**Background**

A school robotics team and the machine shop of its partner company are entering a contest. Robots there hang inflated inner tubes on a tall frame of pegs. The team needs one mobile robot, driven by radio, that carries tubes across carpet and hangs them. Players hand it more tubes during the match.

**Goals**

- Hang tubes (630 mm outside, 200 mm thick, 600 g) on pegs up to 2,440 mm above the floor.
- Hold 2 kg in the grip, enough for two tubes, and carry three more aboard within its own reach.
- Drive at 1.5 m/s and turn on the spot.
- Go from the starting position to the top peg in under 20 s.
- Hold the load at any height when power is cut.
- Run a two-minute match on one charge, with batteries changed without tools.

**Constraints**

- Start inside 914 x 914 x 1,219 mm. The robot may unfold afterwards.
- Weigh no more than 54.4 kg without tubes.
- A player may lean on the loading edge with 200 N.
- One red button must cut every drive.
- The event issues two 12 V, 1.7 Ah drill batteries, each behind a 30 A breaker. It also issues two drill gearmotors (400 rpm, 8 N m at 29 A) and four seat gearmotors (1.1 N m at 300 rpm, 2.2 N m stalled). One more small motor may be bought.
- Build one robot. Parts and material beyond the issued kit should stay under $4,000.
- The shop does sheet metal and machining. It has no budget for dies or moulds, and students assemble with hand tools.

---

**Getting from a 1,219 mm box to a 2,440 mm peg**

The robot must double its height after the start. A lift with 1,100 mm sections and 200 mm overlap reaches about 100 + 1,100 + 900 = 2,100 mm, so it needs a third stage, and it still can't fetch a tube from behind. One rigid arm, pivoted 1,056 mm up and folded down inside the box, can be at most √(784² + 1,056²) = 1,315 mm long. It ends at 2,371 mm, also too low.

Two links do it. The upper arm is 1,120 mm, and the grip point lies 935 + 327 = 1,262 mm beyond the elbow. Stretched out, they reach 2,382 mm. At peg height the grip can stand √(2,382² − 1,384²) = 1,939 mm ahead of the shoulder.

To start, the upper arm points 50° down and the forearm folds back over it. The fingers must fold back too: pointing forward, they would put the grip point 198 + 1,262 × cos 10° = 1,441 mm up.

**Where five tubes go**

The stowed arm crosses the space where a fixed shelf would be. So a tray folds up for the start and drops 90° forward, and two softly inflated tubes lie on it. A third leans in two webbing slings inside the frame. With the shoulder at +24° and the elbow at −155°, the grip point comes 307 mm ahead of the rear rail and 559 mm up, at the top of that tube. The claw holds the other two.

The tray needs no motor or latch. It stands just past centre, and the first jolt drops it. A 200 N lean at the lip, 337 mm from the pivot, is 67 N m. Two stop pins on a 32 mm radius take about 1,050 N each.

**Shoulder: 182 N m from two seat motors**

The worst case is the arm level and straight. With estimated link masses it needs 9.81 × (8.3 × 0.65 + 2 × 1.2 + 3.4 × 1.77 + 2 × 2.38) = 182 N m.

Bought gearheads for both arm joints would take too much of the $4,000. I use a worm with a 44-tooth bronze wheel, then a 20-tooth pinion on a 90-tooth gear: 44 × 4.5 = 198 to 1. If half the torque gets through, the joint has 2 × 1.1 × 198 × 0.5 = 217 N m. The worm alone would give 48 N m.

Both motors drive the same worm, one at each end, so neither can lock the other. The worm's lead angle is 4.8°, below the friction angle at rest, so it holds a resting arm without power. Friction drops once it turns or shakes, so this worm needs a spring brake of over 182 / 198 = 0.92 N m, and the elbow's worm needs one too; room for them must be found. At 182 N m the teeth carry 182 / 0.09 = 2,020 N, or about 210 MPa at the pinion's root. The shoulder's pinion is therefore 42CrMo4 alloy steel, and its gear C45.

**Elbow, roll and claw**

The elbow needs 9.81 × (2 × 0.08 + 3.4 × 0.65 + 2 × 1.26) = 48 N m. One seat motor through 132 to 1 gives 72 N m. It sits inside the arm's tip. The 60-tooth gear is 7075 aluminium, because mass there loads the shoulder.

The forearm rolls 135° each way to face a peg. A held tube's centre lies 215 mm off the axis, so 2 kg asks 4.2 N m, or about 4.6 with the claw motor's overhang. The bought planetary motor gives 5 N m and has a spring brake.

An air cylinder would need a tank and compressor, and a simple linkage won't swing a finger 165°. Instead one worm turns two 46-tooth acetal wheels, one for each finger. The fourth seat motor is clamped to the forearm and drives the worm through a flexible shaft. Each finger presses with 1.1 × 46 × 0.35 / 2 / 0.327 = 27 N. Holding 20 N then needs a friction of 0.37 on rubber pads, and the shaped bays help.

**Drive and balance**

A 200 mm wheel straight on a drill would run at 4.2 m/s with only 80 N of push. A chain from 13 to 36 teeth gives 1.5 m/s. The chain pulls 8 / 0.0199 = 400 N at peak, so its small sprocket sits on its own jackshaft and bearings, not on the drill's spindle. Slots give 2 mm of chain adjustment each way.

Two driven wheels and castors let the robot turn on the spot. The rear castors hang 5 mm clear, so the tyres keep their load. With the arm level and loaded, about 8 kg m lies ahead of the front castors against 17 kg m behind. A 200 N lean at the lip, 358 mm ahead of their wheels, adds 7.3, which is too near tipping. So players load only in the control program's loading mode. It parks the shoulder at +72° and the elbow at −150°, with the grip point 720 mm ahead of the rear rail, and then keeps arm and wheels still. A held load there adds at most 2 × 0.13 = 0.3 kg m ahead, so 7.6 stands against 17.

**Structure for a single robot**

With no dies or moulds, the shapes come from stock and cut files.

- **Frame:** 25 and 20 mm square 6061 tube with 3 mm walls, sawn, slotted and welded. If the column carried none of the arm's moment, a single 20 mm tube as top front rail would see about 135 MPa, more than the softened metal beside its welds can take. So a second one, 480 mm long, is welded under it along both edges. The pair is 40 mm deep with three times the section modulus, which leaves 45 MPa at the seat rails, 56 MPa where the rail is slotted, and 58 MPa in the rail where the lower tube ends. The rail is slotted only in its middle: nearer the slants, the shear would bend the 5 mm strips beside a slot at about 300 MPa.
- **Deck:** 5 mm plate, thick enough to tap for the electrics' screws.
- **Upper arm:** a riveted box 176 mm wide of 2 mm 5052 sheet, laser-cut and folded. Its windows save mass.
- **Gearboxes:** laser-cut plates and milled blocks. The dowel holes between the shoulder's base and sides, and between the elbow's cheeks and blocks, are reamed through both pieces together. This costs less than boring a housing, but those pieces become matched sets.
- **Forearm:** stock tubes of 50.8 and 44.45 mm, bored at their ends.
- **Shafts, hubs and worms:** turned; the spur gears are hobbed.
- **Side walls:** routed 6 mm polycarbonate.

I buy the worm wheels, bearings, bushes, castors, tyres, chain, webbing and, beyond the issued kit, the electrical units apart from a small sensor board.

**Power and cables**

The two packs give 60 A through their breakers. Two minutes at that draw is 2.0 Ah of 3.4 Ah. The control program gives the wheels 40 A, and half of that while shoulder and elbow both run. Through those breakers both packs feed one latching stop switch, and everything else hangs behind it.

The arm's leads rise inside the column, take a loose turn round the shoulder shaft, run through the truss and loop over the elbow. Two plugs in the truss let the arm or the forearm come off. There are no hoses.

**Assembly and service**

Weld and paint the frame, then fit deck, drives, electrics and column. The shoulder's worm unit and pinion go on next. The arm drops in with its shaft, and the gearbox sides close over both shafts. Elbow, forearm and claw follow, then slings, walls and tray, and last the cables. Packs pull out sideways by hand.

**Check against the brief**

The model that follows doesn't have the worms' brakes and the gears' covers yet, and both hold up its release.

- **Peg at 2,440 mm:** met; the grip can reach about 3,400 mm.
- **2 kg in the grip:** shoulder and elbow have the torque (182 of 217 N m, 48 of 72 N m). The roll's 4.6 of 5 N m is too close on estimated masses: its load and friction must be worked out, or its gearmotor be stronger. The gear losses, the grip and the frame are to be tested.
- **Three tubes aboard:** met for room and reach; two on the tray, one in the slings. The tray is 649 mm wide inside, and its tubes can be gripped 1,090 and 1,180 mm from the shoulder. Picking them up is to be tested.
- **1.5 m/s, turning on the spot:** 1.51 m/s by ratio at the drills' 400 rpm, with no margin; to be timed on carpet. If it falls short, the small sprocket needs another tooth and, as that moves its shaft 2.2 mm, slightly longer slots. Turning on the spot is met by the layout.
- **Under 20 s:** 86° at 11°/s plus 150° at 18°/s is 16 s, one after the other. To be timed.
- **Holds without power:** not met until the shoulder's and elbow's worms have their brakes; then to be tested under driving shocks, along with the claw, which its worm alone holds. That worm can slip when shaken too, so it needs a brake as well, unless a sum shows that its motor's drag is enough.
- **Two minutes on a charge:** not shown yet. It takes 2.0 of 3.4 Ah by rating, but a pack gives less at 30 A; that capacity must be looked up, and is to be tested at full current.
- **Battery change without tools:** met.
- **Assembly with hand tools:** met for screws and blind rivets. Bearings and bushes are press fits, so the shop must press them in first.
- **Starting box:** about 912 x 868 x 1,170 mm by nominal sizes, with the castors turned inward. Only 2 mm is spare in length, which welding could use up, so it is to be measured. If it is over, the clips and flag must come off the rear panel's back.
- **54.4 kg:** estimated at 51 kg without those brakes and covers; to be weighed.
- **200 N on the loading edge:** in the loading mode, 7.6 kg m ahead of the front castors against 17 behind; to be tested before players load it. Outside that mode it can be 15.3, so the team has yet to agree to the limit. The strength of the tray's pins, sides and rivets must still be worked out.
- **Stop button:** met; it cuts every drive.
- **$4,000:** not costed; the parts list must be priced before release. Issued motors, stock tube, laser-cut plates and worm drives serve it; the brakes add to the bill.

Some weak spots remain. The top front rail's strength is worked out but not tried, so the first load test is there. The gears are greased but open to carpet dust and fingers, so they need covers that clear the arm and its leads. Roll and claw have no position sensors, so the driver stops them or they stall. How long they can bear that must be worked out, and the control program must cut them off sooner.

design.py (build123d, millimetres) builds the pieces and their assembly, and ends with product, the parts list, where each made piece names the folder of its shop programs. Its other words: bodies: what moves as one, the first standing still; joins: how the copies of a body hold; joints: a tree, each at 0 in the pose drawn; after: joints that move first; holds_by: the pair that keeps a setting, or hand, or load; loose: taken away before the rest moves; flexible: thin and springy; stops: copies that meet at the end of a range; couples: gears, screws, belts and cables; rolls: how it runs on the floor; cables: drawn only; order: each copy with the way it comes from, and how far; show: about six seconds of the product at work; along: threaded on before the wire is fixed; yearly: how many are made in a year; spec: the ratings, loads, sizes and flows of such a product; drives: what moves each axis; tools: tool points with their payload; tolerances: datums, sizes and fits that matter, by piece. Part 1 of 5:

FILE: design.py
"""+x is forward, the right side is -y."""
import math
from collections import defaultdict
from contextlib import contextmanager
from functools import cache

from build123d import *


def sin(degrees):
    return math.sin(math.radians(degrees))


def cos(degrees):
    return math.cos(math.radians(degrees))


def tan(degrees):
    return math.tan(math.radians(degrees))


def slope(rise, run):
    return math.degrees(math.atan2(rise, run))


def polar(radius, degrees, x=0.0, y=0.0):
    return x + radius * cos(degrees), y + radius * sin(degrees)


def ring_of(count, radius, first=0.0):
    return [polar(radius, first + k * 360 / count) for k in range(count)]


SIDES = (-1, 1)
X, Y, Z = Vector(1, 0, 0), Vector(0, 1, 0), Vector(0, 0, 1)

# ---- Pose
SHOULDER_ANGLE, ELBOW_ANGLE, ROLL_ANGLE = -14, 121, 20
SHOULDER_RANGE, ELBOW_RANGE, ROLL_RANGE = (-50, 75), (-157, 150), (-135, 135)  # from level, from straight, from the arm's plane
CLAW_RANGE, CLAW_FREE, CLAW_OPEN, TRAY_FOLD = (-8, 165), 20, 155, 90  # the fingers from their grip on a tube: to let it go, and folded back

# ---- Fastenings and sheet
PITCH = {3: 0.5, 4: 0.7, 5: 0.8, 6: 1.0, 8: 1.25}
CLEAR = {3: 3.4, 4: 4.5, 5: 5.5, 6: 6.6, 8: 9.0}
RIVET_HOLE, RIVET_CLEAR = 4.1, 4.5  # where the rivet sets; under its head, in long pieces
SHEET, BEND_R, BEND_K = 2, 2, 0.38
CHAMFER, SLIT, TRIM = 0.5, 2, 1  # TRIM: what the mill takes off a laser-cut edge
EDGE_BREAK = 0.3  # on the cut edges of long sheet pieces
DOWEL, DOWEL_L, SMALL_DOWEL, SMALL_DOWEL_L = 5, 16, 4, 10
EDGING_T, EDGING_LIP = 1, 2  # rubber edging in the cable ways

# ---- Frame
BIG, SMALL, WALL = 25, 20, 3  # square tubes
RAIL_Y, RAIL_Z, RAIL_END = 415, 100, 840
RAIL_TOP, RAIL_UNDER, RAIL_IN = RAIL_Z + BIG / 2, RAIL_Z - BIG / 2, RAIL_Y - BIG / 2
INNER_Y = 312.5  # inner rails beside the wheels
DECK_RAIL_X = 250
STUB_X, CROSS_X = 432.5, 695
POST_X, POST_Y, POST_TOP = RAIL_END - BIG / 2, 352.5, 644
POST_IN = POST_Y - BIG / 2
REAR_FACE = -BIG / 2
REAR_X = REAR_FACE + SMALL / 2
TOP_Z, TOP_FRONT_X, TOP_REAR_Y, TOP_FRONT_Y = 842, 191, 226, POST_IN + SMALL / 2
TOP_UNDER, TOP_FACE = TOP_Z - SMALL / 2, TOP_Z + SMALL / 2
TOP_SPAN = TOP_FRONT_X - REAR_X - SMALL
UPRIGHT_LEAN = slope(RAIL_Y - TOP_REAR_Y, TOP_UNDER - RAIL_TOP)
SLANT_LEAN = slope(STUB_X - TOP_FRONT_X, TOP_UNDER - RAIL_TOP)
TOP_SPLAY = slope(TOP_FRONT_Y - TOP_REAR_Y, TOP_SPAN)
BRACE_Z, SEAT_Y = 305, 90
SLOT = {BIG: 12, SMALL: 10}  # lightening slots
DECK_T = 5
DECK_Z = RAIL_TOP + DECK_T
DECK_RIVETS = [*[(0, y) for y in (-150, 0, 150)], *[(DECK_RAIL_X, y) for y in (-200, 0, 200)], *[(x, s * y) for x, y in ((60, RAIL_Y), (220, INNER_Y)) for s in SIDES]]

# ---- Drive
WHEEL_X, WHEEL_D, WHEEL_W, WHEEL_Y, RIM_D, RIM_T = 312, 200, 30, 398, 176, 4
AXLE_D, FR8_D, FR8_W, FR8_FLANGE, FR8_LIP = 12.7, 28.58, 7.94, 31.1, 1.6  # FR8 flanged ball bearing
HUB_D, HUB_PILOT, HUB_SCREWS = 58, 36, ring_of(4, 23.5, 45)
CHAIN_Y, CHAIN_PITCH, CHAIN_ROLLER, CHAIN_LINKS, SPROCKET_T = 345, 9.525, 6.35, 60, 5  # 06B-1
WHEEL_TEETH, JACK_TEETH, JACK_SPROCKET_L = 36, 13, 18
WHEEL_SHIM, AXLE_SHORT = 1, 0.75  # shims of 0 to 2 take up the welded rails' gap; each end of the axle stays inside its rail
HUB_L, AXLE_L = WHEEL_Y - CHAIN_Y + SPROCKET_T / 2, RAIL_Y - INNER_Y + BIG - 2 * AXLE_SHORT
JACK_H, JACK_BOLT, JACK_EAR, JACK_COLLAR, NUT_PLATE_T = 35, 32, 20, 20, 4
CHAIN_SET = 2  # block and saddle slide this far each way to tension the chain
DRILL_D, DRILL_FACE, SADDLE_Y, SADDLE_T, SADDLE_BOLT, SADDLE_EAR = 50, 270, 242, 20, 32, 20
SPINDLE_D, SPINDLE_PITCH = 9.525, 25.4 / 24  # 3/8-24 UNF drill spindle
CASTOR_D, CASTOR_TRAIL, CASTOR_REAR_Y = 60, 20, 335
REAR_CASTOR_D = 50  # 5 off the floor: the robot stands on its tyres and front castors, and these only catch it when it rocks back


def pitch_radius(teeth):
    return CHAIN_PITCH / 2 / sin(180 / teeth)


def chain_centres():
    """The distance of the sprockets at which the chain closes, and the angle of its runs."""
    centres = 160.0
    for _ in range(20):
        lean = math.asin((pitch_radius(WHEEL_TEETH) - pitch_radius(JACK_TEETH)) / centres)
        wrap = WHEEL_TEETH * (0.5 + lean / math.pi) + JACK_TEETH * (0.5 - lean / math.pi)
        centres = (CHAIN_LINKS - wrap) * CHAIN_PITCH / 2 / math.cos(lean)
    return centres, math.degrees(lean)


CHAIN_C, CHAIN_LEAN = chain_centres()
JACK_Z = DECK_Z + JACK_H
JACK_X = WHEEL_X - math.sqrt(CHAIN_C**2 - (JACK_Z - RAIL_Z) ** 2)

# ---- Electrics on the deck: middles, and the distance from the middle to each fixing screw
BATTERY_X, SOCKET_Y, SOCKET_EAR = 64, 283, 29
RECEIVER_X, RECEIVER_SIZE, STRAP_FOOT = 195, (80, 150, 50), 13
STRAP_W = 41
CONTROLLER_X, CONTROLLER_Y, CONTROLLER_EAR = 85, (-150, 150, -95, 95), 27  # the two drills, then the two shoulder motors
BREAKER_X, MAIN_BREAKER_Y, DRILL_BREAKER_Y, BREAKER_EAR = 32, 225, 160, 22
BUS_Y, BUS_EAR = 85, 34
FUSES_AT, FUSES_EAR = (78, -216), 36
SWITCH_AT, SWITCH_PLATE_W, SWITCH_BOLT, SWITCH_NECK, SWITCH_SCREWS = (48, -150), 76, 26, 20, ring_of(2, 26, 90)  # the stop button, on a plate under the rear brace
FAN_AT, FAN_D, FAN_H, FAN_SCREW, FAN_FOOT = (82, 215), 60, 42, 25, (18, 14)
RADIO_AT, RADIO_EAR = (215, -170), 56
BOARD_AT, BOARD_SIZE, BOARD_LIFT = (213, 165), (48, 72), 8
BOARD_HOLES = [(a * 19.5, b * 31.5) for a in SIDES for b in SIDES]
EAR_T = 3

# ---- Column
COLUMN_X, COLUMN_D, COLUMN_WALL, SLEEVE_D, SLEEVE_Z = 88, 32, 1.5, 57, 625
COLUMN_END, COLUMN_BORE = 6, COLUMN_D - 2 * COLUMN_WALL  # the tube stands this far into the sleeve
FLANGE_D, FLANGE_T, FLANGE_SCREWS = 92, 4, ring_of(4, 38)
COLUMN_SLOT = (205, 300, 20)  # cable way: from, to, width

# ---- Worm drives, shared by shoulder, elbow and claw
MODULE, WORM_MODULE, FACE, BACKLASH = 2, 1.5, 15, 0.2  # WORM_MODULE is the elbow worm's; all other teeth have MODULE
WORM_Q, WORM_LAND, WHEEL_FACE = 12, 14, 18  # a worm's pitch diameter, in modules; its diameter beside the thread; the face of the wheels of MODULE
WORM_L, WORM_GAP, WORM_FLAT = 30, 30, 16  # length, middle to each bearing, length of the flat that drives it
WORM_HELIX = math.degrees(math.asin(1 / WORM_Q))  # under the 7 degrees of friction at rest, so the worms lock
WORM_WHEEL_TEETH, PINION_TEETH = 44, 20
WORM_BEARING, HEAVY_BEARING = (10, 26, 8), (12, 32, 10)  # 6000 and 6201
WORM_FLOAT = 0.15  # each seat is so much deeper than its bearing, whose outer ring slides in it and is held by its balls
BLOCK_T, BLOCK_W, BLOCK_DOWEL = 12, 38, 13
BLOCK_MID = WORM_GAP + BLOCK_T / 2
MOTOR_SCREWS, MOTOR_PILOT, MOTOR_LONG, MOTOR_ENTRY = [(a * 14, b * 14) for a in SIDES for b in SIDES], 20, 120, 14  # MOTOR_ENTRY: a worm's end, behind the motor's face
SHAFT_D, JOURNAL_D, BUSH_D, BUSH_LIP = 15.88, 12.7, 15.88, 2  # 5/8 inch shafts with 1/2 inch journals
KEY, KEY_PROUD, KEY_L, PINION_KEY_L, ELBOW_KEY_L = 4.76, 2.06, 22, 60, 105  # 3/16 inch square key
JACK_KEY, JACK_KEY_PROUD, JACK_KEY_L = 3.18, 1.38, 14  # 1/8 inch square key
GEAR_HUB_D, GEAR_HUB_L = 32, 10
RUNNING, SLIDING, END_PLAY = 0.05, 0.03, 0.4  # clearances, taken off the shafts
PRESS, TIGHT = 0.02, 0.01  # ball bearings: N7 seats and k5 journals
BUSH_OVER = 0.03  # what a sintered bush is sold over size
FR8_SEAT = FR8_D - PRESS


def worm_centres(count, module):
    return module * (WORM_Q + count / cos(WORM_HELIX)) / 2


# ---- Shoulder
SHOULDER_X, SHOULDER_Z, SHOULDER_D, SHOULDER_BUSH_D = 112, 1056, 19.05, 22.23
SHOULDER_TEETH, SHOULDER_GEAR_Y = 90, 64.5
PINION_ANGLE, PINION_FACE, PINION_COLLAR_D, WHEEL_HUB = -95, 18, 23, (36, 16)  # the pinion's place round the gear; the worm wheel's hub
PINION_X, PINION_Z = polar(MODULE * (SHOULDER_TEETH + PINION_TEETH) / 2, PINION_ANGLE, SHOULDER_X, SHOULDER_Z)
BOX_X, BOX_Y, BOX_SIDE_T, BOX_BASE_T = (20, 170), 104, 6, 12
BOX_OUT, BOX_FLOOR = BOX_Y + BOX_SIDE_T, TOP_FACE + BOX_BASE_T
BOX_BOLTS, BOX_EDGE_SCREWS, BOX_DOWELS = (48, 148), (60, 98, 136), (37, 161)  # x of the bolts to the frame, and of the screws and dowels in the base's edges
SHOULDER_WORM_Y = SHOULDER_GEAR_Y - (PINION_FACE + WHEEL_FACE) / 2
STAND_GAP, STAND_T, STAND_SCREW, STAND_DOWEL = 33, 14, 21, 8  # the two stands of the shoulder's worm
STAND_LUG, STAND_LUG_SCREWS, STAND_LUG_DOWEL = (11, 47), (20, 40), 30  # a lug's inner face and top, and its holes, from the worm's axis
STAND_HALF, STAND_MID = WHEEL_FACE / 2 + WHEEL_HUB[1] + END_PLAY + BUSH_LIP, STAND_GAP + STAND_T / 2
STAND_FOOT = round(PINION_Z - worm_centres(WORM_WHEEL_TEETH, MODULE) - BOX_FLOOR, 1)
SHOULDER_WORM_Z, PINION_PLATE_Y = BOX_FLOOR + STAND_FOOT, SHOULDER_WORM_Y - STAND_HALF
ARM_HUB_D, ARM_HUB_T, ARM_HUB_BOLTS = 70, 14, ring_of(4, 26, 45)
SHOULDER_KEY_Y = 74
STAY_TOP, STAY_FOOT_Y, STAY_W, STAY_TAB, STAY_RIB = (138, 985), 320, 14, 14, 12
STAY_RIVETS, STAY_SLOTS = (STAY_TAB, STAY_TAB + 12), (4, 5)  # the slots' number and width
GUARD_Y, GUARD_H, GUARD_T, GUARD_SCREWS = (-104, -30), 165, 5, (-80, -50)
POT_H, POT_WEB, POT_FOOT, POT_SCREW, POT_SHAFT, POT_STUB = 23, 20, 14, 7, 6.35, 8
POT_TRACK = 340  # degrees; the potentiometers have no stops, and each is locked with its joint's range in the middle of its track
REED_R, SHOULDER_MAGNET = 38, -120  # end switches
BUFFER_D = 20
BUFFER_AT = polar(150, SHOULDER_RANGE[0], *polar(-68.5, SHOULDER_RANGE[0] + 90, SHOULDER_X, SHOULDER_Z))

# ---- Upper arm: u runs along it from the shoulder, v across it and upward
ARM_L, ARM_Y, CHEEK_T = 1120, 88, 5
ARM_IN, CHEEK_OUT = ARM_Y - SHEET, ARM_Y + CHEEK_T
ARM_TOP, ARM_BOTTOM = ((190, 68), (962, 44)), ((190, -58), (962, -44))  # the folded edges
ARM_FLANGE, ARM_RIVET_IN, PANEL_L = 20, 11.5, 772
ARM_HOLES = [15 + 27.5 * k for k in range(28)]  # along each edge; every third takes a rivet
CLIP_HOLES, CLIP_D, CLIP_REACH = ARM_HOLES[1::12], 14, 14.5  # cable clips inside the belly
SOCKET_HOLES = (ARM_HOLES[4:6], ARM_HOLES[19:21])  # where the loom parts, at each end of the truss
ROOT_OUTLINE = [(20, -58, 20), (-30, -48, 30), (-52, -10, 20), (-52, 22, 5), (60, 66, 30)]
ROOT_WINDOW = [(58, -36), (122, -40), (122, 42), (58, 36)]
ROOT_RIVETS = [(48, -47), (95, -49), (138, -47), (138, 0), (138, 54), (85, 53)]
ELBOW_BOLTS, TRUSS_END = [(940, -28), (940, 28), (984, -28)], 1003
ELBOW_TEETH, ELBOW_GEAR_Y, ELBOW_PINION_ANGLE = 60, -76.5, 176.5  # the pinion's shaft lies midway between the forearm's two folds
ELBOW_PINION = polar(MODULE * (ELBOW_TEETH + PINION_TEETH) / 2, ELBOW_PINION_ANGLE, ARM_L)
ELBOW_WORM_TILT, BLOCK_FOOT = 30, 40  # the tilt keeps the motor inside the truss; the worm's distance from the left cheek
ELBOW_WORM, ELBOW_WORM_Y = polar(worm_centres(WORM_WHEEL_TEETH, WORM_MODULE), 90 + ELBOW_WORM_TILT, *ELBOW_PINION), ARM_Y - BLOCK_FOOT
MOTOR_FLANGE_D, MOTOR_FLANGE_T, MOTOR_FLANGE_SPIGOT = 48, 5, 1

# ---- Forearm and claw: u runs along them from the elbow
FORE_D, FORE_WALL, TIP_D, TIP_WALL = 50.8, 3.175, 44.45, 1.6  # 2 x 1/8 inch and 1 3/4 x 1/16 inch tube
FORE_SEAT, TIP_SEAT, SPINDLE_PLUG_L, BOND_LINE = 44.9, 41.6, 32, 0.15  # the tubes' ends are bored
HOUSING_U, HOUSING_BORE, HOUSING_FLOOR = (-25, 145), 43, 15
COLLAR_D, COLLAR_END, ROLL_MOTOR_U, ROLL_SEAT_U, COLLAR_SCREW_U = 58, 210, 127, 150, 138
ROLL_BEARING, ROLL_MOTOR_SCREWS, CARTRIDGE_SCREWS = (25, 37, 7), ring_of(4, 14, 45), (135, 225)  # 6805
ROLL_NOSE_D, ROLL_NOSE_U, ROLL_LEAD_U, ROLL_LEAD_D = 22, ROLL_MOTOR_U + 6, HOUSING_FLOOR + 9, 12
ROLL_SHAFT, ROLL_KEY, ROLL_KEY_PROUD, ROLL_KEY_L, ROLL_KEY_AT = (10, 30), 3, 1.2, 20, 18  # the motor's shaft, with a key DIN 6885 3 x 3
ROLL_TRACK_R, ROLL_TRACK_DEEP, ROLL_FLANGE_U, STOP_DOWEL_L = 24, 5, COLLAR_END + 2, 12  # a dowel in the spindle's flange runs in a track in the collar's face
CARTRIDGE_U = (ROLL_SEAT_U + COLLAR_END) / 2
FORE_U, TIP_U, FORE_SCREW_U, FORE_RIVET_U = (222, 495), (415, 897), 240, 432
BAND_U, BAND_D, BAND_L = 487, 57, 22
CABLE_IN_U, CABLE_OUT_U, CABLE_SLOT = 305, 545, (50, 12)
LEAD_D, TIE_U, TIE_ANGLES = 5.5, (108, 262), (125, 90)  # the claw's lead is tied on each side of the roll joint
CLAW_MOTOR_U, CLAW_MOTOR_Y, CLAMP_T, CLAMP_SCREW_Y = 622, -42, 10, 35
FLEX_SLOT = (700, 805, 19)
FERRULE_D, FERRULE_SCREW_U, BOOT_SCREW_Z = 16, -78, 6  # set screws hold the flexible shaft's casing in the claw and in the motor's clamp
CLAW_U, FINGER_TEETH = 935, 46
FINGER_V = worm_centres(FINGER_TEETH, MODULE)
CLAW_CHEEK_T, CLAW_SCREWS, CLAW_BLOCK_SCREW, CLAW_PLUG_U = 3, (-72, -52), 13, -84
CLAW_DOWELS = (sum(CLAW_SCREWS) / 2, BLOCK_MID)  # in the plug and in the block
FINGER_GAP, FINGER_HUB_R, FINGER_PIN_D, FINGER_PLAY = 32, 48, 10, 0.2
FINGER_SPIGOT_D, FINGER_BUSH_D, STANDOFF_D = 7, 16, 8
FINGER_SCREWS, FINGER_SPACERS = ring_of(3, 16, -90), [(108, 41), (222, 10)]
GRIP_U, PAD_ANGLE, PAD_R, PAD_SIZE, PAD_SCREW, PAD_BAR = 327, 62, 104, (70, 56, 5), 22, 12

# ---- Tray, walls, backrest and panels
TRAY_PIVOT_Z, TRAY_STOP_R, TRAY_PIN_D, TRAY_COLLAR_D = 278, 32, 10, 24
TRAY_Z, TRAY_Y, TRAY_SIDE_T, TRAY_RIM = 284, 324.5, 6, 22
TRAY_X, TRAY_LIP_Y, TRAY_OPENING = (700, 1056, 1180), 182, (1020, 145, 35)  # the opening's end, half width and corners clear the stowed elbow
TRAY_WINDOW, CORD_Y = (1105, 1150, 135), 70  # from, to and half width; the cords are tied through it, round the lip
TRAY_RIVETS, TRAY_RIVET_DROP = (730, 890, 965, 1035), 12
WALL_T = 6
SLANT_RIVETS, POST_RIVETS = (60, 330, 590), (22, 300, 497)  # along those tubes, from their feet
SIGNS = {  # x and z of the edges, and the two screws
    "Name sign": ((312, 640), (547, 676), [(325, 669), (627, 554)]),
    "Number sign": ((358, 518), (376, 517), [(385, 390), (491, 390)]),
    "Badge sign": ((560, 762), (232, 444), [(577, 390), (745, 390)]),
    "Sponsor sign": ((485, 762), (152, 228), [(500, 190), (747, 190)]),
}
WALL_BRACE = ((556, 392), (785, 548))
RED_POST_Z, RED_POST_BOLTS, SPOOL_Z, CLEAT_Z = (300, 628), (345, 545), 607, 410
SPOOL_NECK, SPOOL_L = 8, 12
PIPE_D, PIPE_Z, STILE_Y, STILE_W, STILE_FOOT, KNOB_Z = 50, 745, 298, 30, (13, 31), 600
ROLLER_X, LUG_T, PLUG_LIP = 856, 3, 8
SLING_Y, SLING_W, SLING_T, SLING_LOOP_T = 55, 140, 2, 3
SLING_RIVET_Y, SLING_ENDS = SLING_Y + SLING_W / 2, [((TOP_FRONT_X, PIPE_Z), 180), ((ROLLER_X, RAIL_Z), 270)]  # each pipe, and the side of its rivets
PANEL_Z, PANEL_Y = (89, 326), (420, 372)
PANEL_RIVETS, CLIP_Z, FLAG_RIVETS, FLAG_LEAN = (-200, 0, 200), 183, (315, 338), 40
CLIP_Y = RAIL_Y - (CLIP_Z - RAIL_TOP) * tan(UPRIGHT_LEAN)
STRIP_SIZE, STRIP_RIVET = (310, 26), 140

# ---- Inner tubes
TUBE_D, TUBE_T, TUBE_SKIN, STACK_T, STACK_X = 630, 200, 0.7, 164, 850  # the stacked ones are blown up less, and lie flatter
HELD_DROOP, HELD_TILT = 10, 6
LEANING_AT, LEANING_ANGLE = (364, 356), 74


# ======================================================================== Features
features = []  # the feature tree of the piece being built: its programs are worked out from it


def feature(kind, **sizes):
    features.append(dict(kind=kind, **sizes))


LOW, HIGH = (Align.CENTER, Align.CENTER, Align.MIN), (Align.CENTER, Align.CENTER, Align.MAX)


def rounded(corners, radius=0.0):
    """A face through corners (x, y) or (x, y, its own radius)."""
    spots = [Vector(c[0], c[1]) for c in corners]
    ends, edges = [], []
    for k, (corner, here) in enumerate(zip(corners, spots)):
        r = corner[2] if len(corner) > 2 else radius
        back, on = (spots[k - 1] - here).normalized(), (spots[(k + 1) % len(spots)] - here).normalized()
        half = back.get_angle(on) / 2
        ends.append((here + back * r / tan(half), here + on * r / tan(half)))
        if r:
            edges.append(Edge.make_three_point_arc(ends[-1][0], here + (back + on).normalized() * (r / sin(half) - r), ends[-1][1]))
    edges += [Edge.make_line(a[1], b[0]) for a, b in zip(ends, ends[1:] + ends[:1]) if (a[1] - b[0]).length > 1e-6]
    face = Face(Wire(edges))
    return face if face.normal_at().Z > 0 else -face


def windows(outlines, radius):
    add([rounded(corners, radius) for corners in outlines], mode=Mode.SUBTRACT)


def pierce(d, spots):
    with Locations(*[tuple(spot) for spot in spots]):
        Circle(d / 2, mode=Mode.SUBTRACT)


def plate(sketch, thickness):
    extrude(sketch, amount=thickness, dir=Z)
    feature("plate", face=sketch.face(), thickness=thickness)


def drill(d, spots, depth, way=-Z, blind=False, tap=False, ream=False, sink=0, pitch=None, together=False):
    """Holes from the spots along way. A blind one ends in the drill's point, a tapped one three pitches past its thread.
    together: they are drilled and reamed through this piece and its mate at once."""
    pitch = pitch or (PITCH[d] if tap else 0)
    core = round((d - pitch) * 20) / 20 if tap else d
    deep = depth + 3 * pitch * blind
    section = [(0, 0), *([(sink / 2, 0), (d / 2, (sink - d) / 2)] if sink else [(d / 2, 0)]), (d / 2, depth)]
    section += [(core / 2, depth), (core / 2, deep)] if blind and tap else []
    section += [(0, deep + blind * core / 2 / tan(59))]
    tool = Solid.revolve(Plane.XZ * rounded(section), 360, Axis.Z)
    add([Plane(spot, z_dir=way) * tool for spot in spots], mode=Mode.SUBTRACT)
    feature("holes", d=d, core=core, spots=[Vector(s) for s in spots], way=way, depth=depth, deep=deep, blind=blind, pitch=pitch, ream=ream, sink=sink, together=together)


def drill_round(d, radius, z, angles, depth, **how):
    """Holes toward the Z axis."""
    for angle in angles:
        drill(d, [(*polar(radius, angle), z)], depth, -Vector(*polar(1, angle)), **how)


def on_top(spots, z):
    return [(x, y, z) for x, y in spots]


def square_tube(size, start, end, mitres=(0, 0)):
    with BuildSketch(Plane.YZ.offset(start - size), mode=Mode.PRIVATE) as section:
        Rectangle(size, size)
        Rectangle(size - 2 * WALL, size - 2 * WALL, mode=Mode.SUBTRACT)
    extrude(section.sketch, amount=end - start + 2 * size)
    split(bisect_by=Plane((start, 0, 0), z_dir=(1, -tan(mitres[0]), 0)), keep=Keep.TOP)
    split(bisect_by=Plane((end, 0, 0), z_dir=(1, -tan(mitres[1]), 0)), keep=Keep.BOTTOM)
    feature("saw", axis="X", section={"type": "box", "w": size, "h": size, "wall": WALL, "r": 0}, start=start, end=end, mitres=mitres)


def round_tube(d, wall, start, end):
    with Locations((0, 0, start)):
        Cylinder(d / 2, end - start, align=LOW)
        Cylinder(d / 2 - wall, end - start, align=LOW, mode=Mode.SUBTRACT)
    feature("saw", axis="Z", section={"type": "tube", "d": d, "wall": wall}, start=start, end=end, mitres=(0, 0))


def oblong(length, width):
    return rounded([(s * length / 2, t * width / 2) for s, t in ((-1, -1), (1, -1), (1, 1), (-1, 1))], width / 2)


def centred(middle, length):
    return middle - length / 2, middle + length / 2


def slots(spans, width, along, up, top, depth):
    """Round-ended slots along an axis, cut down from the height top."""
    tools = []
    for a, b in spans:
        face = Plane(along * (a + b) / 2 + up * top, x_dir=along, z_dir=up) * oblong(b - a, width)
        tools.append(Solid.extrude(face, -up * depth))
    add(tools, mode=Mode.SUBTRACT)
    feature("slots", spans=spans, width=width, along=along, up=up, top=top, depth=depth)


def lighten(size, spans, up=Y):
    slots(spans, SLOT[size], X, up, size / 2, size)


def evenly(start, end, count, land=22):
    step = (end - start + land) / count
    return [(start + k * step, start + (k + 1) * step - land) for k in range(count)]


def stepped(start, steps, outward, sharp):
    """The line (r, z) of steps (diameter, up to z), with its outer corners chamfered."""
    line = []
    for k, (d, end) in enumerate(steps):
        begin = steps[k - 1][1] if k else start
        for z, other, way in ((begin, steps[k - 1][0] if k else None, 1), (end, steps[k + 1][0] if k + 1 < len(steps) else None, -1)):
            rise = 9 if other is None else (d - other) * outward / 2
            size = 0 if d in sharp or rise < 1 else CHAMFER
            line += [(d / 2 - outward * size, z), (d / 2, z + way * size)][::way] if size else [(d / 2, z)]
    return line


def turned(start, outside, bore=(), sharp=()):
    """A turned piece about Z: outside and bore are steps (diameter, up to z). A bore of diameter 0 is solid."""
    outer = stepped(start, outside, 1, sharp)
    inner = stepped(start, bore or [(0, outside[-1][1])], -1, (0, *sharp))
    revolve(Plane.XZ * rounded(outer + inner[::-1]), Axis.Z)
    feature("turned", outer=outer, inner=inner, outside=outside, bore=bore)


def seat(d, at, top, depth):
    """A bored bearing seat."""
    with Locations((*at, top)):
        Cylinder(d / 2, depth, align=HIGH, mode=Mode.SUBTRACT)
        Cone(d / 2, d / 2 + CHAMFER, CHAMFER, align=HIGH, mode=Mode.SUBTRACT)
    feature("seat", d=d, at=at, top=top, depth=depth)


def bored(d, start, end):
    """A seat in a tube's end, from its mouth at start."""
    way = math.copysign(1, end - start)
    revolve(Plane.XZ * rounded([(0, start), (d / 2 + CHAMFER, start), (d / 2, start + way * CHAMFER), (d / 2, end), (0, end)]), Axis.Z, mode=Mode.SUBTRACT)
    feature("bored", d=d, start=start, end=end)


def circlip_groove(d, floor, width, end):
    revolve(Plane.XZ * rounded([(floor / 2, end - width), (d, end - width), (d, end), (floor / 2, end)]), Axis.Z, mode=Mode.SUBTRACT)
    feature("groove", d=floor, top=d, start=end - width, end=end)


def slit(way, reach, thickness):
    """A saw cut from a clamp's bore outward."""
    extrude(rounded([(*(way * r + way.cross(Z) * s * SLIT / 2),)[:2] for r, s in ((0, -1), (reach, -1), (reach, 1), (0, 1))]), amount=thickness, dir=Z, mode=Mode.SUBTRACT)
    feature("slit", way=way, reach=reach, thickness=thickness)


def keyseat(d, z, length=KEY_L, key=KEY, proud=KEY_PROUD):
    slots([centred(z, length)], key, Z, X, d / 2, key - proud)


def keyway(bore, start, end, axis="Z", key=KEY, proud=KEY_PROUD):
    reach, width = bore / 2 + proud + 0.15, key + SLIDING
    with Locations((reach / 2, 0, (start + end) / 2) if axis == "Z" else (0, (start + end) / 2, reach / 2)):
        Box(*((reach, width, end - start) if axis == "Z" else (width, end - start, reach)), mode=Mode.SUBTRACT)
    feature("keyway", axis=axis, width=width, reach=reach, start=start, end=end)


def tip_d(count):
    return MODULE * (count + 2)


def teeth(count, start, face=FACE):
    """Involute spur teeth, 20 degrees; one stands on +x."""
    pitch, pressure = count * MODULE / 2, math.radians(20)
    base, root, out = pitch * math.cos(pressure), pitch - 1.25 * MODULE, pitch + MODULE + 0.3
    involute = lambda a: math.tan(a) - a
    half = lambda r: math.degrees(math.pi / 2 / count + BACKLASH / 2 / pitch - involute(pressure) + involute(math.acos(min(base / r, 1))))
    low = max(base, root + 0.7)
    flank = lambda s: [polar(r, s * half(r)) for r in (low, (2 * low + out) / 3, out)]
    foot = lambda s: polar(root, s * (half(low) - math.degrees(0.4 / root)))
    gap = Face(Wire([*(Edge.make_three_point_arc(*flank(s)) for s in SIDES), Edge.make_line(flank(1)[2], flank(-1)[2]),
                     *(Edge.make_line(flank(s)[0], foot(s)) for s in SIDES), Edge.make_line(foot(1), foot(-1))]))
    tool = Solid.extrude(gap, Z * face)
    add([Location((0, 0, start), (k + 0.5) * 360 / count) * tool for k in range(count)], mode=Mode.SUBTRACT)
    feature("teeth", count=count, start=start, end=start + face)


def throated(count, module, face, first=0.0):
    """A worm wheel's rim, centred on z = 0, with a tooth at the angle first. Its gaps are what the worm's thread sweeps, so that the two touch along a line."""
    worm, centres = module * WORM_Q / 2, worm_centres(count, module)
    pitch, hob, lead = centres - worm, worm + 1.25 * module, math.pi * module / cos(WORM_HELIX)
    rim = pitch + 1.5 * module

    def flank(r, z, s):
        """The farthest that side s of the thread reaches round the wheel at this radius and height."""
        reached = []
        for angle in (k / 2 for k in range(-70, 71)):
            depth = centres - r * cos(angle)
            if math.hypot(depth, z) <= hob + 1e-6:
                thread = s * (lead / 4 + BACKLASH / 2 - (math.hypot(depth, z) - worm) * tan(20)) + lead * slope(z, depth) / 360
                reached.append(s * (angle - math.degrees((r * sin(angle) - thread) / pitch)))
        return s * max(reached)

    def gap(z):
        root, out = centres - math.sqrt(hob**2 - z**2), rim + 0.4
        sides = [[(*polar(r, flank(max(r, root + module / 6), z, s)), z) for r in (root, (root + out) / 2, out)] for s in SIDES]
        return Wire([Edge.make_three_point_arc(*sides[0]), Edge.make_line(sides[0][2], sides[1][2]), Edge.make_three_point_arc(*sides[1][::-1]), Edge.make_line(sides[1][0], sides[0][0])])

    with BuildSketch(Plane.XZ, mode=Mode.PRIVATE) as section:
        add(rounded([(0, -face / 2), (rim - 1, -face / 2), (rim, 1 - face / 2), (rim, face / 2 - 1), (rim - 1, face / 2), (0, face / 2)]))
        pierce(2 * (worm - module), [(centres, 0)])
    revolve(section.sketch, Axis.Z)
    tool = Solid.make_loft([gap(k * (face + 0.4) / 6) for k in range(-3, 4)])
    add([Rot(Z=first + (k + 0.5) * 360 / count) * tool for k in range(count)], mode=Mode.SUBTRACT)


def deduction(angle=90):
    """What a bend takes off the sum of its two outside lengths."""
    return 2 * (BEND_R + SHEET) * tan(abs(angle) / 2) - math.radians(abs(angle)) * (BEND_R + BEND_K * SHEET)


def beside(a, b, along, out):
    """The point so far along the line from a to b, and so far to its right."""
    way = (Vector(b) - Vector(a)).normalized()
    spot = Vector(a) + way * along + way.cross(Z) * out
    return spot.X, spot.Y


def flange(a, b, height, angle, trim=0.0):
    """Adds a square flange to the right of the outside corner from a to b, and gives its bend."""
    ends = (trim, math.dist(a, b) - trim)
    root, edge = -BEND_R - SHEET, height - deduction()
    add(rounded([beside(a, b, ends[0], root), (*beside(a, b, ends[0], edge), 2), (*beside(a, b, ends[1], edge), 2), beside(a, b, ends[1], root)]))
    return *(beside(a, b, end, -deduction() / 2) for end in ends), angle


def folded(sketch, bends):
    """Sheet metal from its flat. A bend is (from, to, angle): what lies to the right of that line folds, upward if the angle is positive."""
    part = Solid.extrude(sketch.face(), Z * SHEET)
    for a, b, angle in bends:
        length, zone = math.dist(a, b), math.radians(abs(angle)) * (BEND_R + BEND_K * SHEET)
        frame = Plane(beside(a, b, 0, -zone / 2), x_dir=(Vector(b) - Vector(a)).cross(Z), z_dir=Z).location
        beyond = lambda x: frame * Solid.make_box(200, length + 1, 400, Plane((x, -0.5, -200)))
        axis = Axis((0, 0, SHEET + BEND_R if angle > 0 else -BEND_R), -Y if angle > 0 else Y)
        leg = (Pos(-zone, 0) * frame.inverse() * (part & beyond(zone)).solid()).rotate(axis, abs(angle))
        knee = Solid.revolve(Plane.YZ * rounded([(0, 0), (length, 0), (length, SHEET), (0, SHEET)]), abs(angle), axis)
        part = (part - beyond(0)).fuse(frame * knee, frame * leg, tol=1e-4).solid()
    add(part)
    feature("plate", face=sketch.face(), thickness=SHEET, bends=bends)


def sprocket_outline(count):
    """Teeth for 06B chain; a gap points along +x."""
    p, seat_r, flank_r = pitch_radius(count), 0.505 * CHAIN_ROLLER + 0.05, 0.12 * CHAIN_ROLLER * (count + 2)
    span = 65 - 45 / count
    start = (p - seat_r * cos(span), seat_r * sin(span))
    centre = (p - (seat_r + flank_r) * cos(span), (seat_r + flank_r) * sin(span))
    flank = [polar(flank_r, -span + math.degrees(run / flank_r), *centre) for run in (1.5, 3)]
    edges = []
    for k in range(count):
        at = lambda spot, s=1, n=k: Vector(spot[0], s * spot[1]).rotate(Axis.Z, n * 360 / count)
        edges += [Edge.make_three_point_arc(at(flank[1], -1), at(flank[0], -1), at(start, -1)), Edge.make_three_point_arc(at(start, -1), at((p - seat_r, 0)), at(start)),
                  Edge.make_three_point_arc(at(start), at(flank[0]), at(flank[1])), Edge.make_line(at(flank[1]), at(flank[1], -1, k + 1))]
    return Face(Wire(edges))


# ======================================================================== Frame
def make_side_rail():
    with BuildPart() as rail:
        square_tube(BIG, REAR_FACE, RAIL_END)
        lighten(BIG, [(100, 190), (212, 290), (334, 410), (455, 565), (587, 680), (710, 805)])
        drill(AXLE_D + 0.1, [(WHEEL_X, BIG / 2, 0)], BIG, -Y)
        drill(CLEAR[8], [(POST_X, 0, BIG / 2)], BIG)
        drill(RIVET_HOLE, [(x, 0, BIG / 2) for x, y in DECK_RIVETS if y == RAIL_Y], WALL)
    return rail.part


def make_rear_rail():
    with BuildPart() as rail:
        square_tube(BIG, -RAIL_IN, RAIL_IN)
        drill(CLEAR[8], [(s * CASTOR_REAR_Y, 0, BIG / 2) for s in SIDES], BIG)
        drill(RIVET_HOLE, [(y, 0, BIG / 2) for x, y in DECK_RIVETS if x == 0], WALL)
        drill(RIVET_HOLE, [(y, BIG / 2, 0) for y in PANEL_RIVETS], WALL, -Y)
    return rail.part


def make_inner_rail():
    with BuildPart() as rail:
        square_tube(BIG, BIG / 2, STUB_X + BIG / 2)
        drill(AXLE_D + 0.1, [(WHEEL_X, BIG / 2, 0)], BIG, -Y)
        slots([centred(JACK_X + s * JACK_BOLT, CLEAR[6] + 2 * CHAIN_SET) for s in SIDES], CLEAR[6], X, Z, BIG / 2, BIG)
        drill(RIVET_HOLE, [(x, 0, BIG / 2) for x, y in DECK_RIVETS if y == INNER_Y], WALL)
    return rail.part


def make_deck_rail():
    with BuildPart() as rail:
        square_tube(BIG, BIG / 2 - INNER_Y, INNER_Y - BIG / 2)
        drill(RIVET_HOLE, [(y, 0, BIG / 2) for x, y in DECK_RIVETS if x == DECK_RAIL_X], WALL)
    return rail.part


def make_rail_stub():
    with BuildPart() as stub:
        square_tube(BIG, INNER_Y + BIG / 2, RAIL_IN)
        drill(RIVET_HOLE, [(TOP_FRONT_Y, 0, -BIG / 2)], WALL, Z)  # vent for welding
    return stub.part


def make_post_stub():
    with BuildPart() as stub:
        square_tube(BIG, POST_IN, RAIL_IN)
        drill(RIVET_HOLE, [((POST_IN + RAIL_IN) / 2, 0, -BIG / 2)], WALL, Z)  # vent for welding
    return stub.part


def make_cross_bar():
    with BuildPart() as bar:
        square_tube(SMALL, -RAIL_Y - BIG / 2, RAIL_Y + BIG / 2)
    return bar.part


def make_front_post():
    with BuildPart() as post:
        square_tube(BIG, 0, POST_TOP - RAIL_TOP)
        lighten(BIG, [(38, 115), (186, 284), (316, 415), (445, 483)])
        drill(8.1, [(z - RAIL_TOP, BIG / 2, 0) for z in (TRAY_PIVOT_Z, TRAY_PIVOT_Z - TRAY_STOP_R)], BIG, -Y)
        drill(RIVET_HOLE, [(x, BIG / 2, 0) for x in POST_RIVETS], WALL, -Y)
        drill(CLEAR[5], [(z - RAIL_TOP, 0, BIG / 2) for z in RED_POST_BOLTS], BIG)
    return post.part


def make_rear_upright():
    length = (TOP_UNDER - RAIL_TOP) / cos(UPRIGHT_LEAN)
    with BuildPart() as upright:
        square_tube(SMALL, 0, length, (UPRIGHT_LEAN, UPRIGHT_LEAN))
        lighten(SMALL, evenly(225, length - 25, 6, 30))
        drill(RIVET_HOLE, [((CLIP_Z - RAIL_TOP) / cos(UPRIGHT_LEAN), 0, SMALL / 2)], SMALL)
    return upright.part


def make_slant():
    length = (TOP_UNDER - RAIL_TOP) / cos(SLANT_LEAN)
    with BuildPart() as slant:
        square_tube(SMALL, 0, length, (SLANT_LEAN, SLANT_LEAN))
        lighten(SMALL, [*evenly(80, 310, 2), *evenly(350, 570, 2), (610, 730)], Z)
        drill(RIVET_HOLE, [(x, 0, SMALL / 2) for x in SLANT_RIVETS], SMALL)
    return slant.part


def make_rear_brace():
    half = RAIL_Y - (BRACE_Z - RAIL_TOP) * tan(UPRIGHT_LEAN) - SMALL / 2 / cos(UPRIGHT_LEAN)
    with BuildPart() as brace:
        square_tube(SMALL, -half, half, (UPRIGHT_LEAN, -UPRIGHT_LEAN))
        drill(RIVET_HOLE, [(y, 0, -SMALL / 2) for y in (*PANEL_RIVETS, *FLAG_RIVETS)], WALL, Z)
        drill(CLEAR[5], [(SWITCH_AT[1] + s * SWITCH_BOLT, SMALL / 2, 0) for s in SIDES], SMALL, -Y)
    return brace.part


def make_top_rear_rail():
    half = TOP_REAR_Y + 14
    with BuildPart() as rail:
        square_tube(SMALL, -half, half)
        drill(RIVET_HOLE, [(s * STRIP_RIVET, SMALL / 2, 0) for s in SIDES], WALL, -Y)
    return rail.part


def make_top_front_rail():
    half = TOP_FRONT_Y + 14
    with BuildPart() as rail:
        square_tube(SMALL, -half, half)
        lighten(SMALL, [(-70, 70)])  # the walls outside the seat rails carry the arm's shear
        drill(RIVET_HOLE, [(s * (STAY_FOOT_Y + step), 0, SMALL / 2) for s in SIDES for step in STAY_RIVETS], WALL)
        drill(RIVET_HOLE, [(s * (STILE_Y - step), 0, -SMALL / 2) for s in SIDES for step in STILE_FOOT], WALL, Z)
    return rail.part


def make_rail_doubler():
    """Welded under the top front rail, it doubles its depth; it ends short of the backrest's stiles."""
    with BuildPart() as rail:
        square_tube(SMALL, -240, 240)
    return rail.part


def make_top_side_rail():
    length = TOP_SPAN / cos(TOP_SPLAY)
    with BuildPart() as rail:
        square_tube(SMALL, 0, length, (TOP_SPLAY, TOP_SPLAY))
        lighten(SMALL, evenly(24, length - 24, 2), Z)
    return rail.part


def make_seat_rail():
    with BuildPart() as rail:
        square_tube(SMALL, REAR_X + SMALL / 2, TOP_FRONT_X - SMALL / 2)
        drill(CLEAR[6], [(x, 0, SMALL / 2) for x in BOX_BOLTS], SMALL)
    return rail.part


def make_roller_lug():
    with BuildPart() as lug:
        with BuildSketch() as outline:
            add(rounded([(POST_X - BIG / 2, -BIG / 2), (ROLLER_X + BIG / 2, -BIG / 2, BIG / 2), (ROLLER_X + BIG / 2, BIG / 2, BIG / 2), (POST_X - BIG / 2, BIG / 2)]))
            pierce(CLEAR[8], [(ROLLER_X, 0)])
        plate(outline.sketch, LUG_T)
    return lug.part


def deck_screws():
    """Where the electrics' M4 screws go into the deck."""
    spots = [(BATTERY_X + a * SOCKET_EAR, s * SOCKET_Y) for a in SIDES for s in SIDES]
    spots += [(CONTROLLER_X + a * CONTROLLER_EAR, y) for y in CONTROLLER_Y for a in SIDES]
    spots += [(BREAKER_X, s * y + a * ear) for y, ear in ((MAIN_BREAKER_Y, BREAKER_EAR), (DRILL_BREAKER_Y, BREAKER_EAR), (BUS_Y, BUS_EAR)) for s in SIDES for a in SIDES]
    return spots + [(x, y + a * ear) for (x, y), ear in ((RADIO_AT, RADIO_EAR), (FUSES_AT, FUSES_EAR)) for a in SIDES]


STRAP_SCREWS = [(RECEIVER_X, s * (RECEIVER_SIZE[1] / 2 + STRAP_FOOT)) for s in SIDES]
FAN_FOOT_SCREWS = [(FAN_AT[0] + s * FAN_FOOT[0], FAN_AT[1] + FAN_FOOT[1]) for s in SIDES]
BOARD_SCREWS = [(BOARD_AT[0] + x, BOARD_AT[1] + y) for x, y in BOARD_HOLES]
COLUMN_SCREWS = [(COLUMN_X + x, y) for x, y in FLANGE_SCREWS]
STILE_RIVETS = [(TOP_FRONT_X, s * (STILE_Y - step)) for s in SIDES for step in STILE_FOOT]
JACK_BOLTS = [(JACK_X + a * JACK_BOLT, s * INNER_Y) for s in SIDES for a in SIDES]
SADDLE_BOLTS = [(JACK_X + a * SADDLE_BOLT, s * SADDLE_Y) for s in SIDES for a in SIDES]


def make_deck():
    half = [(-10, 398), (16, 398), (16, 425), (114, 425), (114, INNER_Y + BIG / 2), (DECK_RAIL_X + 11, INNER_Y + BIG / 2)]
    with BuildPart() as deck:
        with BuildSketch() as outline:
            add(rounded(half + [(x, -y) for x, y in half[::-1]], 4))
            pierce(CLEAR[8], [(0, s * CASTOR_REAR_Y) for s in SIDES])
            for d, spots in ((CLEAR[6], JACK_BOLTS), (CLEAR[5], SADDLE_BOLTS)):
                with Locations(*spots):
                    SlotOverall(d + 2 * CHAIN_SET, d, mode=Mode.SUBTRACT)
        plate(outline.sketch, DECK_T)
        drill(RIVET_CLEAR, on_top(DECK_RIVETS, DECK_T), DECK_T)
        drill(RIVET_HOLE, on_top(STILE_RIVETS, DECK_T), DECK_T)
        drill(4, on_top(deck_screws() + STRAP_SCREWS + FAN_FOOT_SCREWS, DECK_T), DECK_T, tap=True)
        drill(5, on_top(COLUMN_SCREWS, DECK_T), DECK_T, tap=True)
        drill(3, on_top(BOARD_SCREWS, DECK_T), DECK_T, tap=True)
    return deck.part


# ======================================================================== Drive
def make_wheel_cup():
    with BuildPart() as cup:
        turned(0, [(RIM_D, WHEEL_W)], [(HUB_PILOT, RIM_T), (RIM_D - 2 * RIM_T, WHEEL_W)])
        drill(CLEAR[5], on_top(HUB_SCREWS, 0), RIM_T, Z)
        drill(9, on_top(ring_of(14, 41) + ring_of(20, 57, 9) + ring_of(26, 73), 0), RIM_T, Z)
    return cup.part


def make_wheel_hub():
    with BuildPart() as hub:
        turned(0, [(HUB_PILOT - 0.1, RIM_T), (HUB_D, HUB_L - SPROCKET_T), (HUB_PILOT - 0.1, HUB_L)], [(FR8_SEAT, HUB_L)])
        drill(5, on_top(HUB_SCREWS, RIM_T), 10, Z, blind=True, tap=True)
        drill(5, on_top(HUB_SCREWS, HUB_L - SPROCKET_T), 10, blind=True, tap=True)
    return hub.part


def make_wheel_sprocket():
    with BuildPart() as sprocket:
        with BuildSketch() as outline:
            add(sprocket_outline(WHEEL_TEETH))
            pierce(HUB_PILOT + 0.1, [(0, 0)])
        plate(outline.sketch, SPROCKET_T)
        drill(CLEAR[5], on_top(HUB_SCREWS, SPROCKET_T), SPROCKET_T)
    return sprocket.part


def make_wheel_axle():
    with BuildPart() as axle:
        turned(0, [(AXLE_D - 0.02, AXLE_L)])
        drill(6, [(0, 0, AXLE_L)], 15, blind=True, tap=True)
        drill(6, [(0, 0, 0)], 15, Z, blind=True, tap=True)
    return axle.part


def spacer(d, bore, length):
    with BuildPart() as ring:
        turned(0, [(d, length)], [(bore, length)])
    return ring.part


def make_short_spacer():
    return spacer(17, 12.8, RAIL_IN - WHEEL_Y - FR8_LIP)


def make_long_spacer():
    return spacer(17, 12.8, WHEEL_Y - HUB_L - FR8_LIP - WHEEL_SHIM - INNER_Y - BIG / 2)


def make_hub_spacer():
    """Takes the axle's clamping from one inner ring to the other."""
    return spacer(17, 12.8, HUB_L - 2 * (FR8_W - FR8_LIP))


def make_jackshaft_block():
    foot, top = JACK_BOLT + 9, 20
    half = [(foot, -JACK_H, 1), (foot, JACK_EAR - JACK_H, 1), (top, JACK_EAR - JACK_H, 6.5), (top, top, 18)]
    with BuildPart() as block:
        with BuildSketch() as outline:
            add(rounded(half + [(-x, y, r) for x, y, r in half[::-1]]))
        plate(outline.sketch, BIG)
        seat(FR8_SEAT, (0, 0), BIG, BIG)
        drill(CLEAR[6], [(s * JACK_BOLT, JACK_EAR - JACK_H, BIG / 2) for s in SIDES], JACK_EAR, -Y)
    return block.part


def make_nut_plate():
    """Takes the block's bolts to the rail's side walls."""
    with BuildPart() as strip:
        with BuildSketch() as outline:
            RectangleRounded(2 * JACK_BOLT + 18, BIG, 2)
            pierce(CLEAR[6], [(s * JACK_BOLT, 0) for s in SIDES])
        plate(outline.sketch, NUT_PLATE_T)
    return strip.part


JACK_START = INNER_Y - BIG / 2 - FR8_LIP - JACK_COLLAR
JACK_L = CHAIN_Y + 4 - JACK_START
JACK_SPROCKET_Y = CHAIN_Y + SPROCKET_T / 2 - JACK_SPROCKET_L


def make_jackshaft():
    with BuildPart() as shaft:
        turned(0, [(17, JACK_COLLAR), (AXLE_D + TIGHT, JACK_L)])
        drill(CLEAR[5], [(0, 0, JACK_L)], JACK_L - 15, blind=True)  # for the spindle's locking screw
        drill(SPINDLE_D, [(0, 0, 0)], 13, Z, blind=True, tap=True, pitch=SPINDLE_PITCH)
        keyseat(AXLE_D, JACK_SPROCKET_Y + JACK_SPROCKET_L / 2 - JACK_START, JACK_KEY_L, JACK_KEY, JACK_KEY_PROUD)
    return shaft.part


def make_drill_saddle():
    """One of its two bolts draws the slit shut."""
    foot = SADDLE_BOLT + 7
    half = [(foot, -JACK_H, 1), (foot, SADDLE_EAR, 1), (24, SADDLE_EAR, 6.5), (14, 32, 12)]
    with BuildPart() as saddle:
        with BuildSketch() as outline:
            add(rounded(half + [(-x, y, r) for x, y, r in half[::-1]]))
        plate(outline.sketch, SADDLE_T)
        seat(DRILL_D, (0, 0), SADDLE_T, SADDLE_T)
        slit(X, foot, SADDLE_T)
        drill(CLEAR[5], [(s * SADDLE_BOLT, SADDLE_EAR, SADDLE_T / 2) for s in SIDES], JACK_H + SADDLE_EAR, -Y)
    return saddle.part


# ======================================================================== Electrics
def make_receiver_strap():
    """A hat that stands on its crown; its feet clamp the receiver down."""
    crown = RECEIVER_SIZE[1] / 2 + SHEET + 0.5 - deduction() / 2
    knee = crown + RECEIVER_SIZE[2] + SHEET - deduction()
    hole = knee + STRAP_FOOT - 0.5 - deduction() / 2
    with BuildPart() as strap:
        with BuildSketch() as flat:
            RectangleRounded(2 * hole + 18, STRAP_W, 3)
            pierce(CLEAR[4], [(s * hole, 0) for s in SIDES])
        folded(flat.sketch, [((s * x, -s * STRAP_W / 2), (s * x, s * STRAP_W / 2), angle) for x, angle in ((knee, -90), (crown, 90)) for s in SIDES])
    return strap.part

def make_fan_bracket():
    half = FAN_D / 2
    with BuildPart() as bracket:
        with BuildSketch() as flat:
            add(rounded([(-half, BEND_R + SHEET), (half, BEND_R + SHEET), (half, FAN_H + half + 1, 3), (-half, FAN_H + half + 1, 3)]))
            bend = flange((-half, 0), (half, 0), FAN_FOOT[1] + 8, 90)
            pierce(FAN_D - 6, [(0, FAN_H)])
            pierce(CLEAR[4], [(s * FAN_FOOT[0], deduction() - FAN_FOOT[1]) for s in SIDES])
            pierce(CLEAR[3], [(s * FAN_SCREW, FAN_H + s * FAN_SCREW) for s in SIDES])
        folded(flat.sketch, [bend])
    return bracket.part


def make_switch_plate():
    half, rear = SWITCH_PLATE_W / 2, REAR_FACE - SWITCH_AT[0]
    with BuildPart() as shelf:
        with BuildSketch() as outline:
            add(rounded([(rear, -half, 2), (32, -half, 12), (32, half, 12), (rear, half, 2)]))
            pierce(SWITCH_NECK + 1, [(0, 0)])
            pierce(CLEAR[5], [*SWITCH_SCREWS, *[(REAR_X - SWITCH_AT[0], s * SWITCH_BOLT) for s in SIDES]])
        plate(outline.sketch, FLANGE_T)
    return shelf.part


def make_sensor_board():
    with BuildPart() as board:
        with BuildSketch():
            Rectangle(*BOARD_SIZE)
            pierce(3.2, BOARD_HOLES)
        extrude(amount=1.6)
    return board.part


# ======================================================================== Column
def make_column_tube():
    with BuildPart() as tube:
        round_tube(COLUMN_D, COLUMN_WALL, DECK_Z + FLANGE_T, SLEEVE_Z + COLUMN_END)
        slots([COLUMN_SLOT[:2]], COLUMN_SLOT[2], Z, X, COLUMN_D / 2, 8)
    return tube.part


def make_column_sleeve():
    with BuildPart() as sleeve:
        round_tube(SLEEVE_D, WALL, SLEEVE_Z, TOP_FACE - FLANGE_T)
    return sleeve.part


def make_column_reducer():
    with BuildPart() as reducer:
        turned(-6, [(SLEEVE_D, 0), (SLEEVE_D - 2 * WALL - 0.2, 10)], [(COLUMN_D + 0.2, COLUMN_END), (COLUMN_BORE, 10)])
    return reducer.part


def make_column_flange():
    with BuildPart() as ring:
        with BuildSketch() as outline:
            Circle(FLANGE_D / 2)
            pierce(COLUMN_BORE, [(0, 0)])
            pierce(CLEAR[5], FLANGE_SCREWS)
        plate(outline.sketch, FLANGE_T)
    return ring.part


# ======================================================================== Worm drives
def worm_shaft(module, rear, front, driven):
    """Single start, right hand; in the middle of its length the groove faces +x. Behind and before the thread are steps (diameter, out to so far from the middle)."""
    pitch, lead = module * WORM_Q / 2, math.pi * module / cos(WORM_HELIX)
    top, root, turns = pitch + module, pitch - 1.25 * module, math.ceil(WORM_L / 2 / lead + 0.5)
    floor = lead / 2 - 2.5 * module * tan(20)
    mouth = floor + 2 * (top + 0.5 - root) * tan(20)
    behind = [(d, -inner) for (d, _), inner in zip(rear, [WORM_L / 2, *(end for _, end in rear)])]
    turned(-rear[-1][1], [*behind[::-1], (2 * top, WORM_L / 2), *front], sharp=(2 * top,))
    section = Plane.XZ * rounded([(root, -floor / 2), (top + 0.5, -mouth / 2), (top + 0.5, mouth / 2), (root, floor / 2)])
    turn = Solid.sweep(section, Wire([Edge.make_helix(lead, lead, pitch)]), is_frenet=True)
    for k in range(-turns, turns):
        add(Pos(0, 0, k * lead) * turn, mode=Mode.SUBTRACT)
    feature("worm", lead=lead, top=top, root=root, floor=floor, land=rear[0][0], start=-WORM_L / 2, end=WORM_L / 2)
    for s in driven:  # the flats that the motors' sockets drive
        with Locations((4, 0, s * (rear[-1][1] - WORM_FLAT / 2))):
            Box(2, 8, WORM_FLAT, mode=Mode.SUBTRACT)
        feature("flat", height=3, end=s * rear[-1][1], inner=s * (rear[-1][1] - WORM_FLAT))


def make_shoulder_worm():
    """A motor drives each end, so that both turn the same wheel."""
    half = [(16, STAND_GAP), (HEAVY_BEARING[0] + TIGHT, STAND_GAP + HEAVY_BEARING[2]), (8 - SLIDING, STAND_GAP + STAND_T + MOTOR_ENTRY)]
    with BuildPart() as worm:
        worm_shaft(MODULE, half, half, SIDES)
    return worm.part


THRUST_FACE = WORM_GAP + BLOCK_T - MOTOR_FLANGE_SPIGOT  # the back of the elbow worm's rear bearing, and the face of its motor
ELBOW_MOTOR_FACE = WORM_GAP + BLOCK_T + MOTOR_FLANGE_T
WORM_CLIP, ROLL_CLIP = (9.6, 1.1), (23.9, 1.3)  # grooves to DIN 471, 10 x 1 and 25 x 1.2


def make_worm():
    """The elbow's. Its rear bearing takes the thrust both ways, between a shoulder and a circlip."""
    d, _, width = WORM_BEARING
    rear = [(WORM_LAND, THRUST_FACE - width), (d + TIGHT, THRUST_FACE + 3), (8 - SLIDING, ELBOW_MOTOR_FACE + MOTOR_ENTRY)]
    with BuildPart() as worm:
        worm_shaft(WORM_MODULE, rear, [(WORM_LAND, WORM_GAP), (d + TIGHT, WORM_GAP + width)], [-1])
        circlip_groove(d, *WORM_CLIP, -THRUST_FACE)
    return worm.part


CLAW_WORM_TAIL = WORM_GAP + BLOCK_T + MOTOR_ENTRY


def make_claw_worm():
    half = [(WORM_LAND, WORM_GAP), (WORM_BEARING[0] + TIGHT, WORM_GAP + WORM_BEARING[2])]
    with BuildPart() as worm:
        worm_shaft(MODULE, [*half, (8 - SLIDING, CLAW_WORM_TAIL)], half, [-1])
    return worm.part


def dowel_holes(spots, way, depth, d=DOWEL, together=False):
    drill(d, spots, depth + 1, way, blind=True, ream=True, together=together)


def make_worm_stand():
    """Its foot faces +x. The pinion plate ties one lug to the other stand's, so the worm's thrust stays within the three."""
    inside, top = STAND_LUG
    half = [(STAND_FOOT, STAND_HALF, 1), (-top, STAND_HALF, 2), (-top, inside, 2), (-HEAVY_BEARING[1] / 2 - 3.5, inside, 6.5)]
    with BuildPart() as stand:
        with BuildSketch() as outline:
            add(rounded([(x, -y, r) for x, y, r in half[::-1]] + half))
        plate(outline.sketch, STAND_T)
        seat(HEAVY_BEARING[1], (0, 0), STAND_T, HEAVY_BEARING[2] + WORM_FLOAT)
        drill(MOTOR_PILOT, [(0, 0, STAND_T)], STAND_T)
        drill(CLEAR[4], on_top(MOTOR_SCREWS, STAND_T), STAND_T)
        drill(6, [(STAND_FOOT, s * STAND_SCREW, STAND_T / 2) for s in SIDES], 12, -X, blind=True, tap=True)
        dowel_holes([(STAND_FOOT, STAND_DOWEL, STAND_T / 2)], -X, DOWEL_L / 2 - 1)
        for s in SIDES:
            drill(5, [(-up, s * STAND_HALF, STAND_T / 2) for up in STAND_LUG_SCREWS[1:]], STAND_HALF - inside, -s * Y, tap=True)
            drill(5, [(-STAND_LUG_SCREWS[0], s * STAND_HALF, STAND_T / 2)], 11, -s * Y, blind=True, tap=True)
            drill(DOWEL, [(-STAND_LUG_DOWEL, s * STAND_HALF, STAND_T / 2)], STAND_HALF - inside, -s * Y, ream=True)
    return stand.part


def block_end(x, way, dowels_in):
    """A screw between two dowels, in the end of a block."""
    drill(6, [(x, 0, BLOCK_T / 2)], 13, way, blind=True, tap=True)
    dowel_holes([(x, s * BLOCK_DOWEL, BLOCK_T / 2) for s in SIDES], way, dowels_in, together=True)


def make_worm_block():
    """Holds the front bearing of the elbow's worm, which is free to slide."""
    half = BLOCK_W / 2
    with BuildPart() as block:
        with BuildSketch() as outline:
            add(rounded([(-half, -half, 12), (BLOCK_FOOT, -half, 1), (BLOCK_FOOT, half, 1), (-half, half, 12)]))
        plate(outline.sketch, BLOCK_T)
        seat(WORM_BEARING[1], (0, 0), BLOCK_T, WORM_BEARING[2] + 1)
        drill(MOTOR_PILOT, [(0, 0, BLOCK_T)], BLOCK_T)
        block_end(BLOCK_FOOT, -X, DOWEL_L - CHEEK_T)
    return block.part
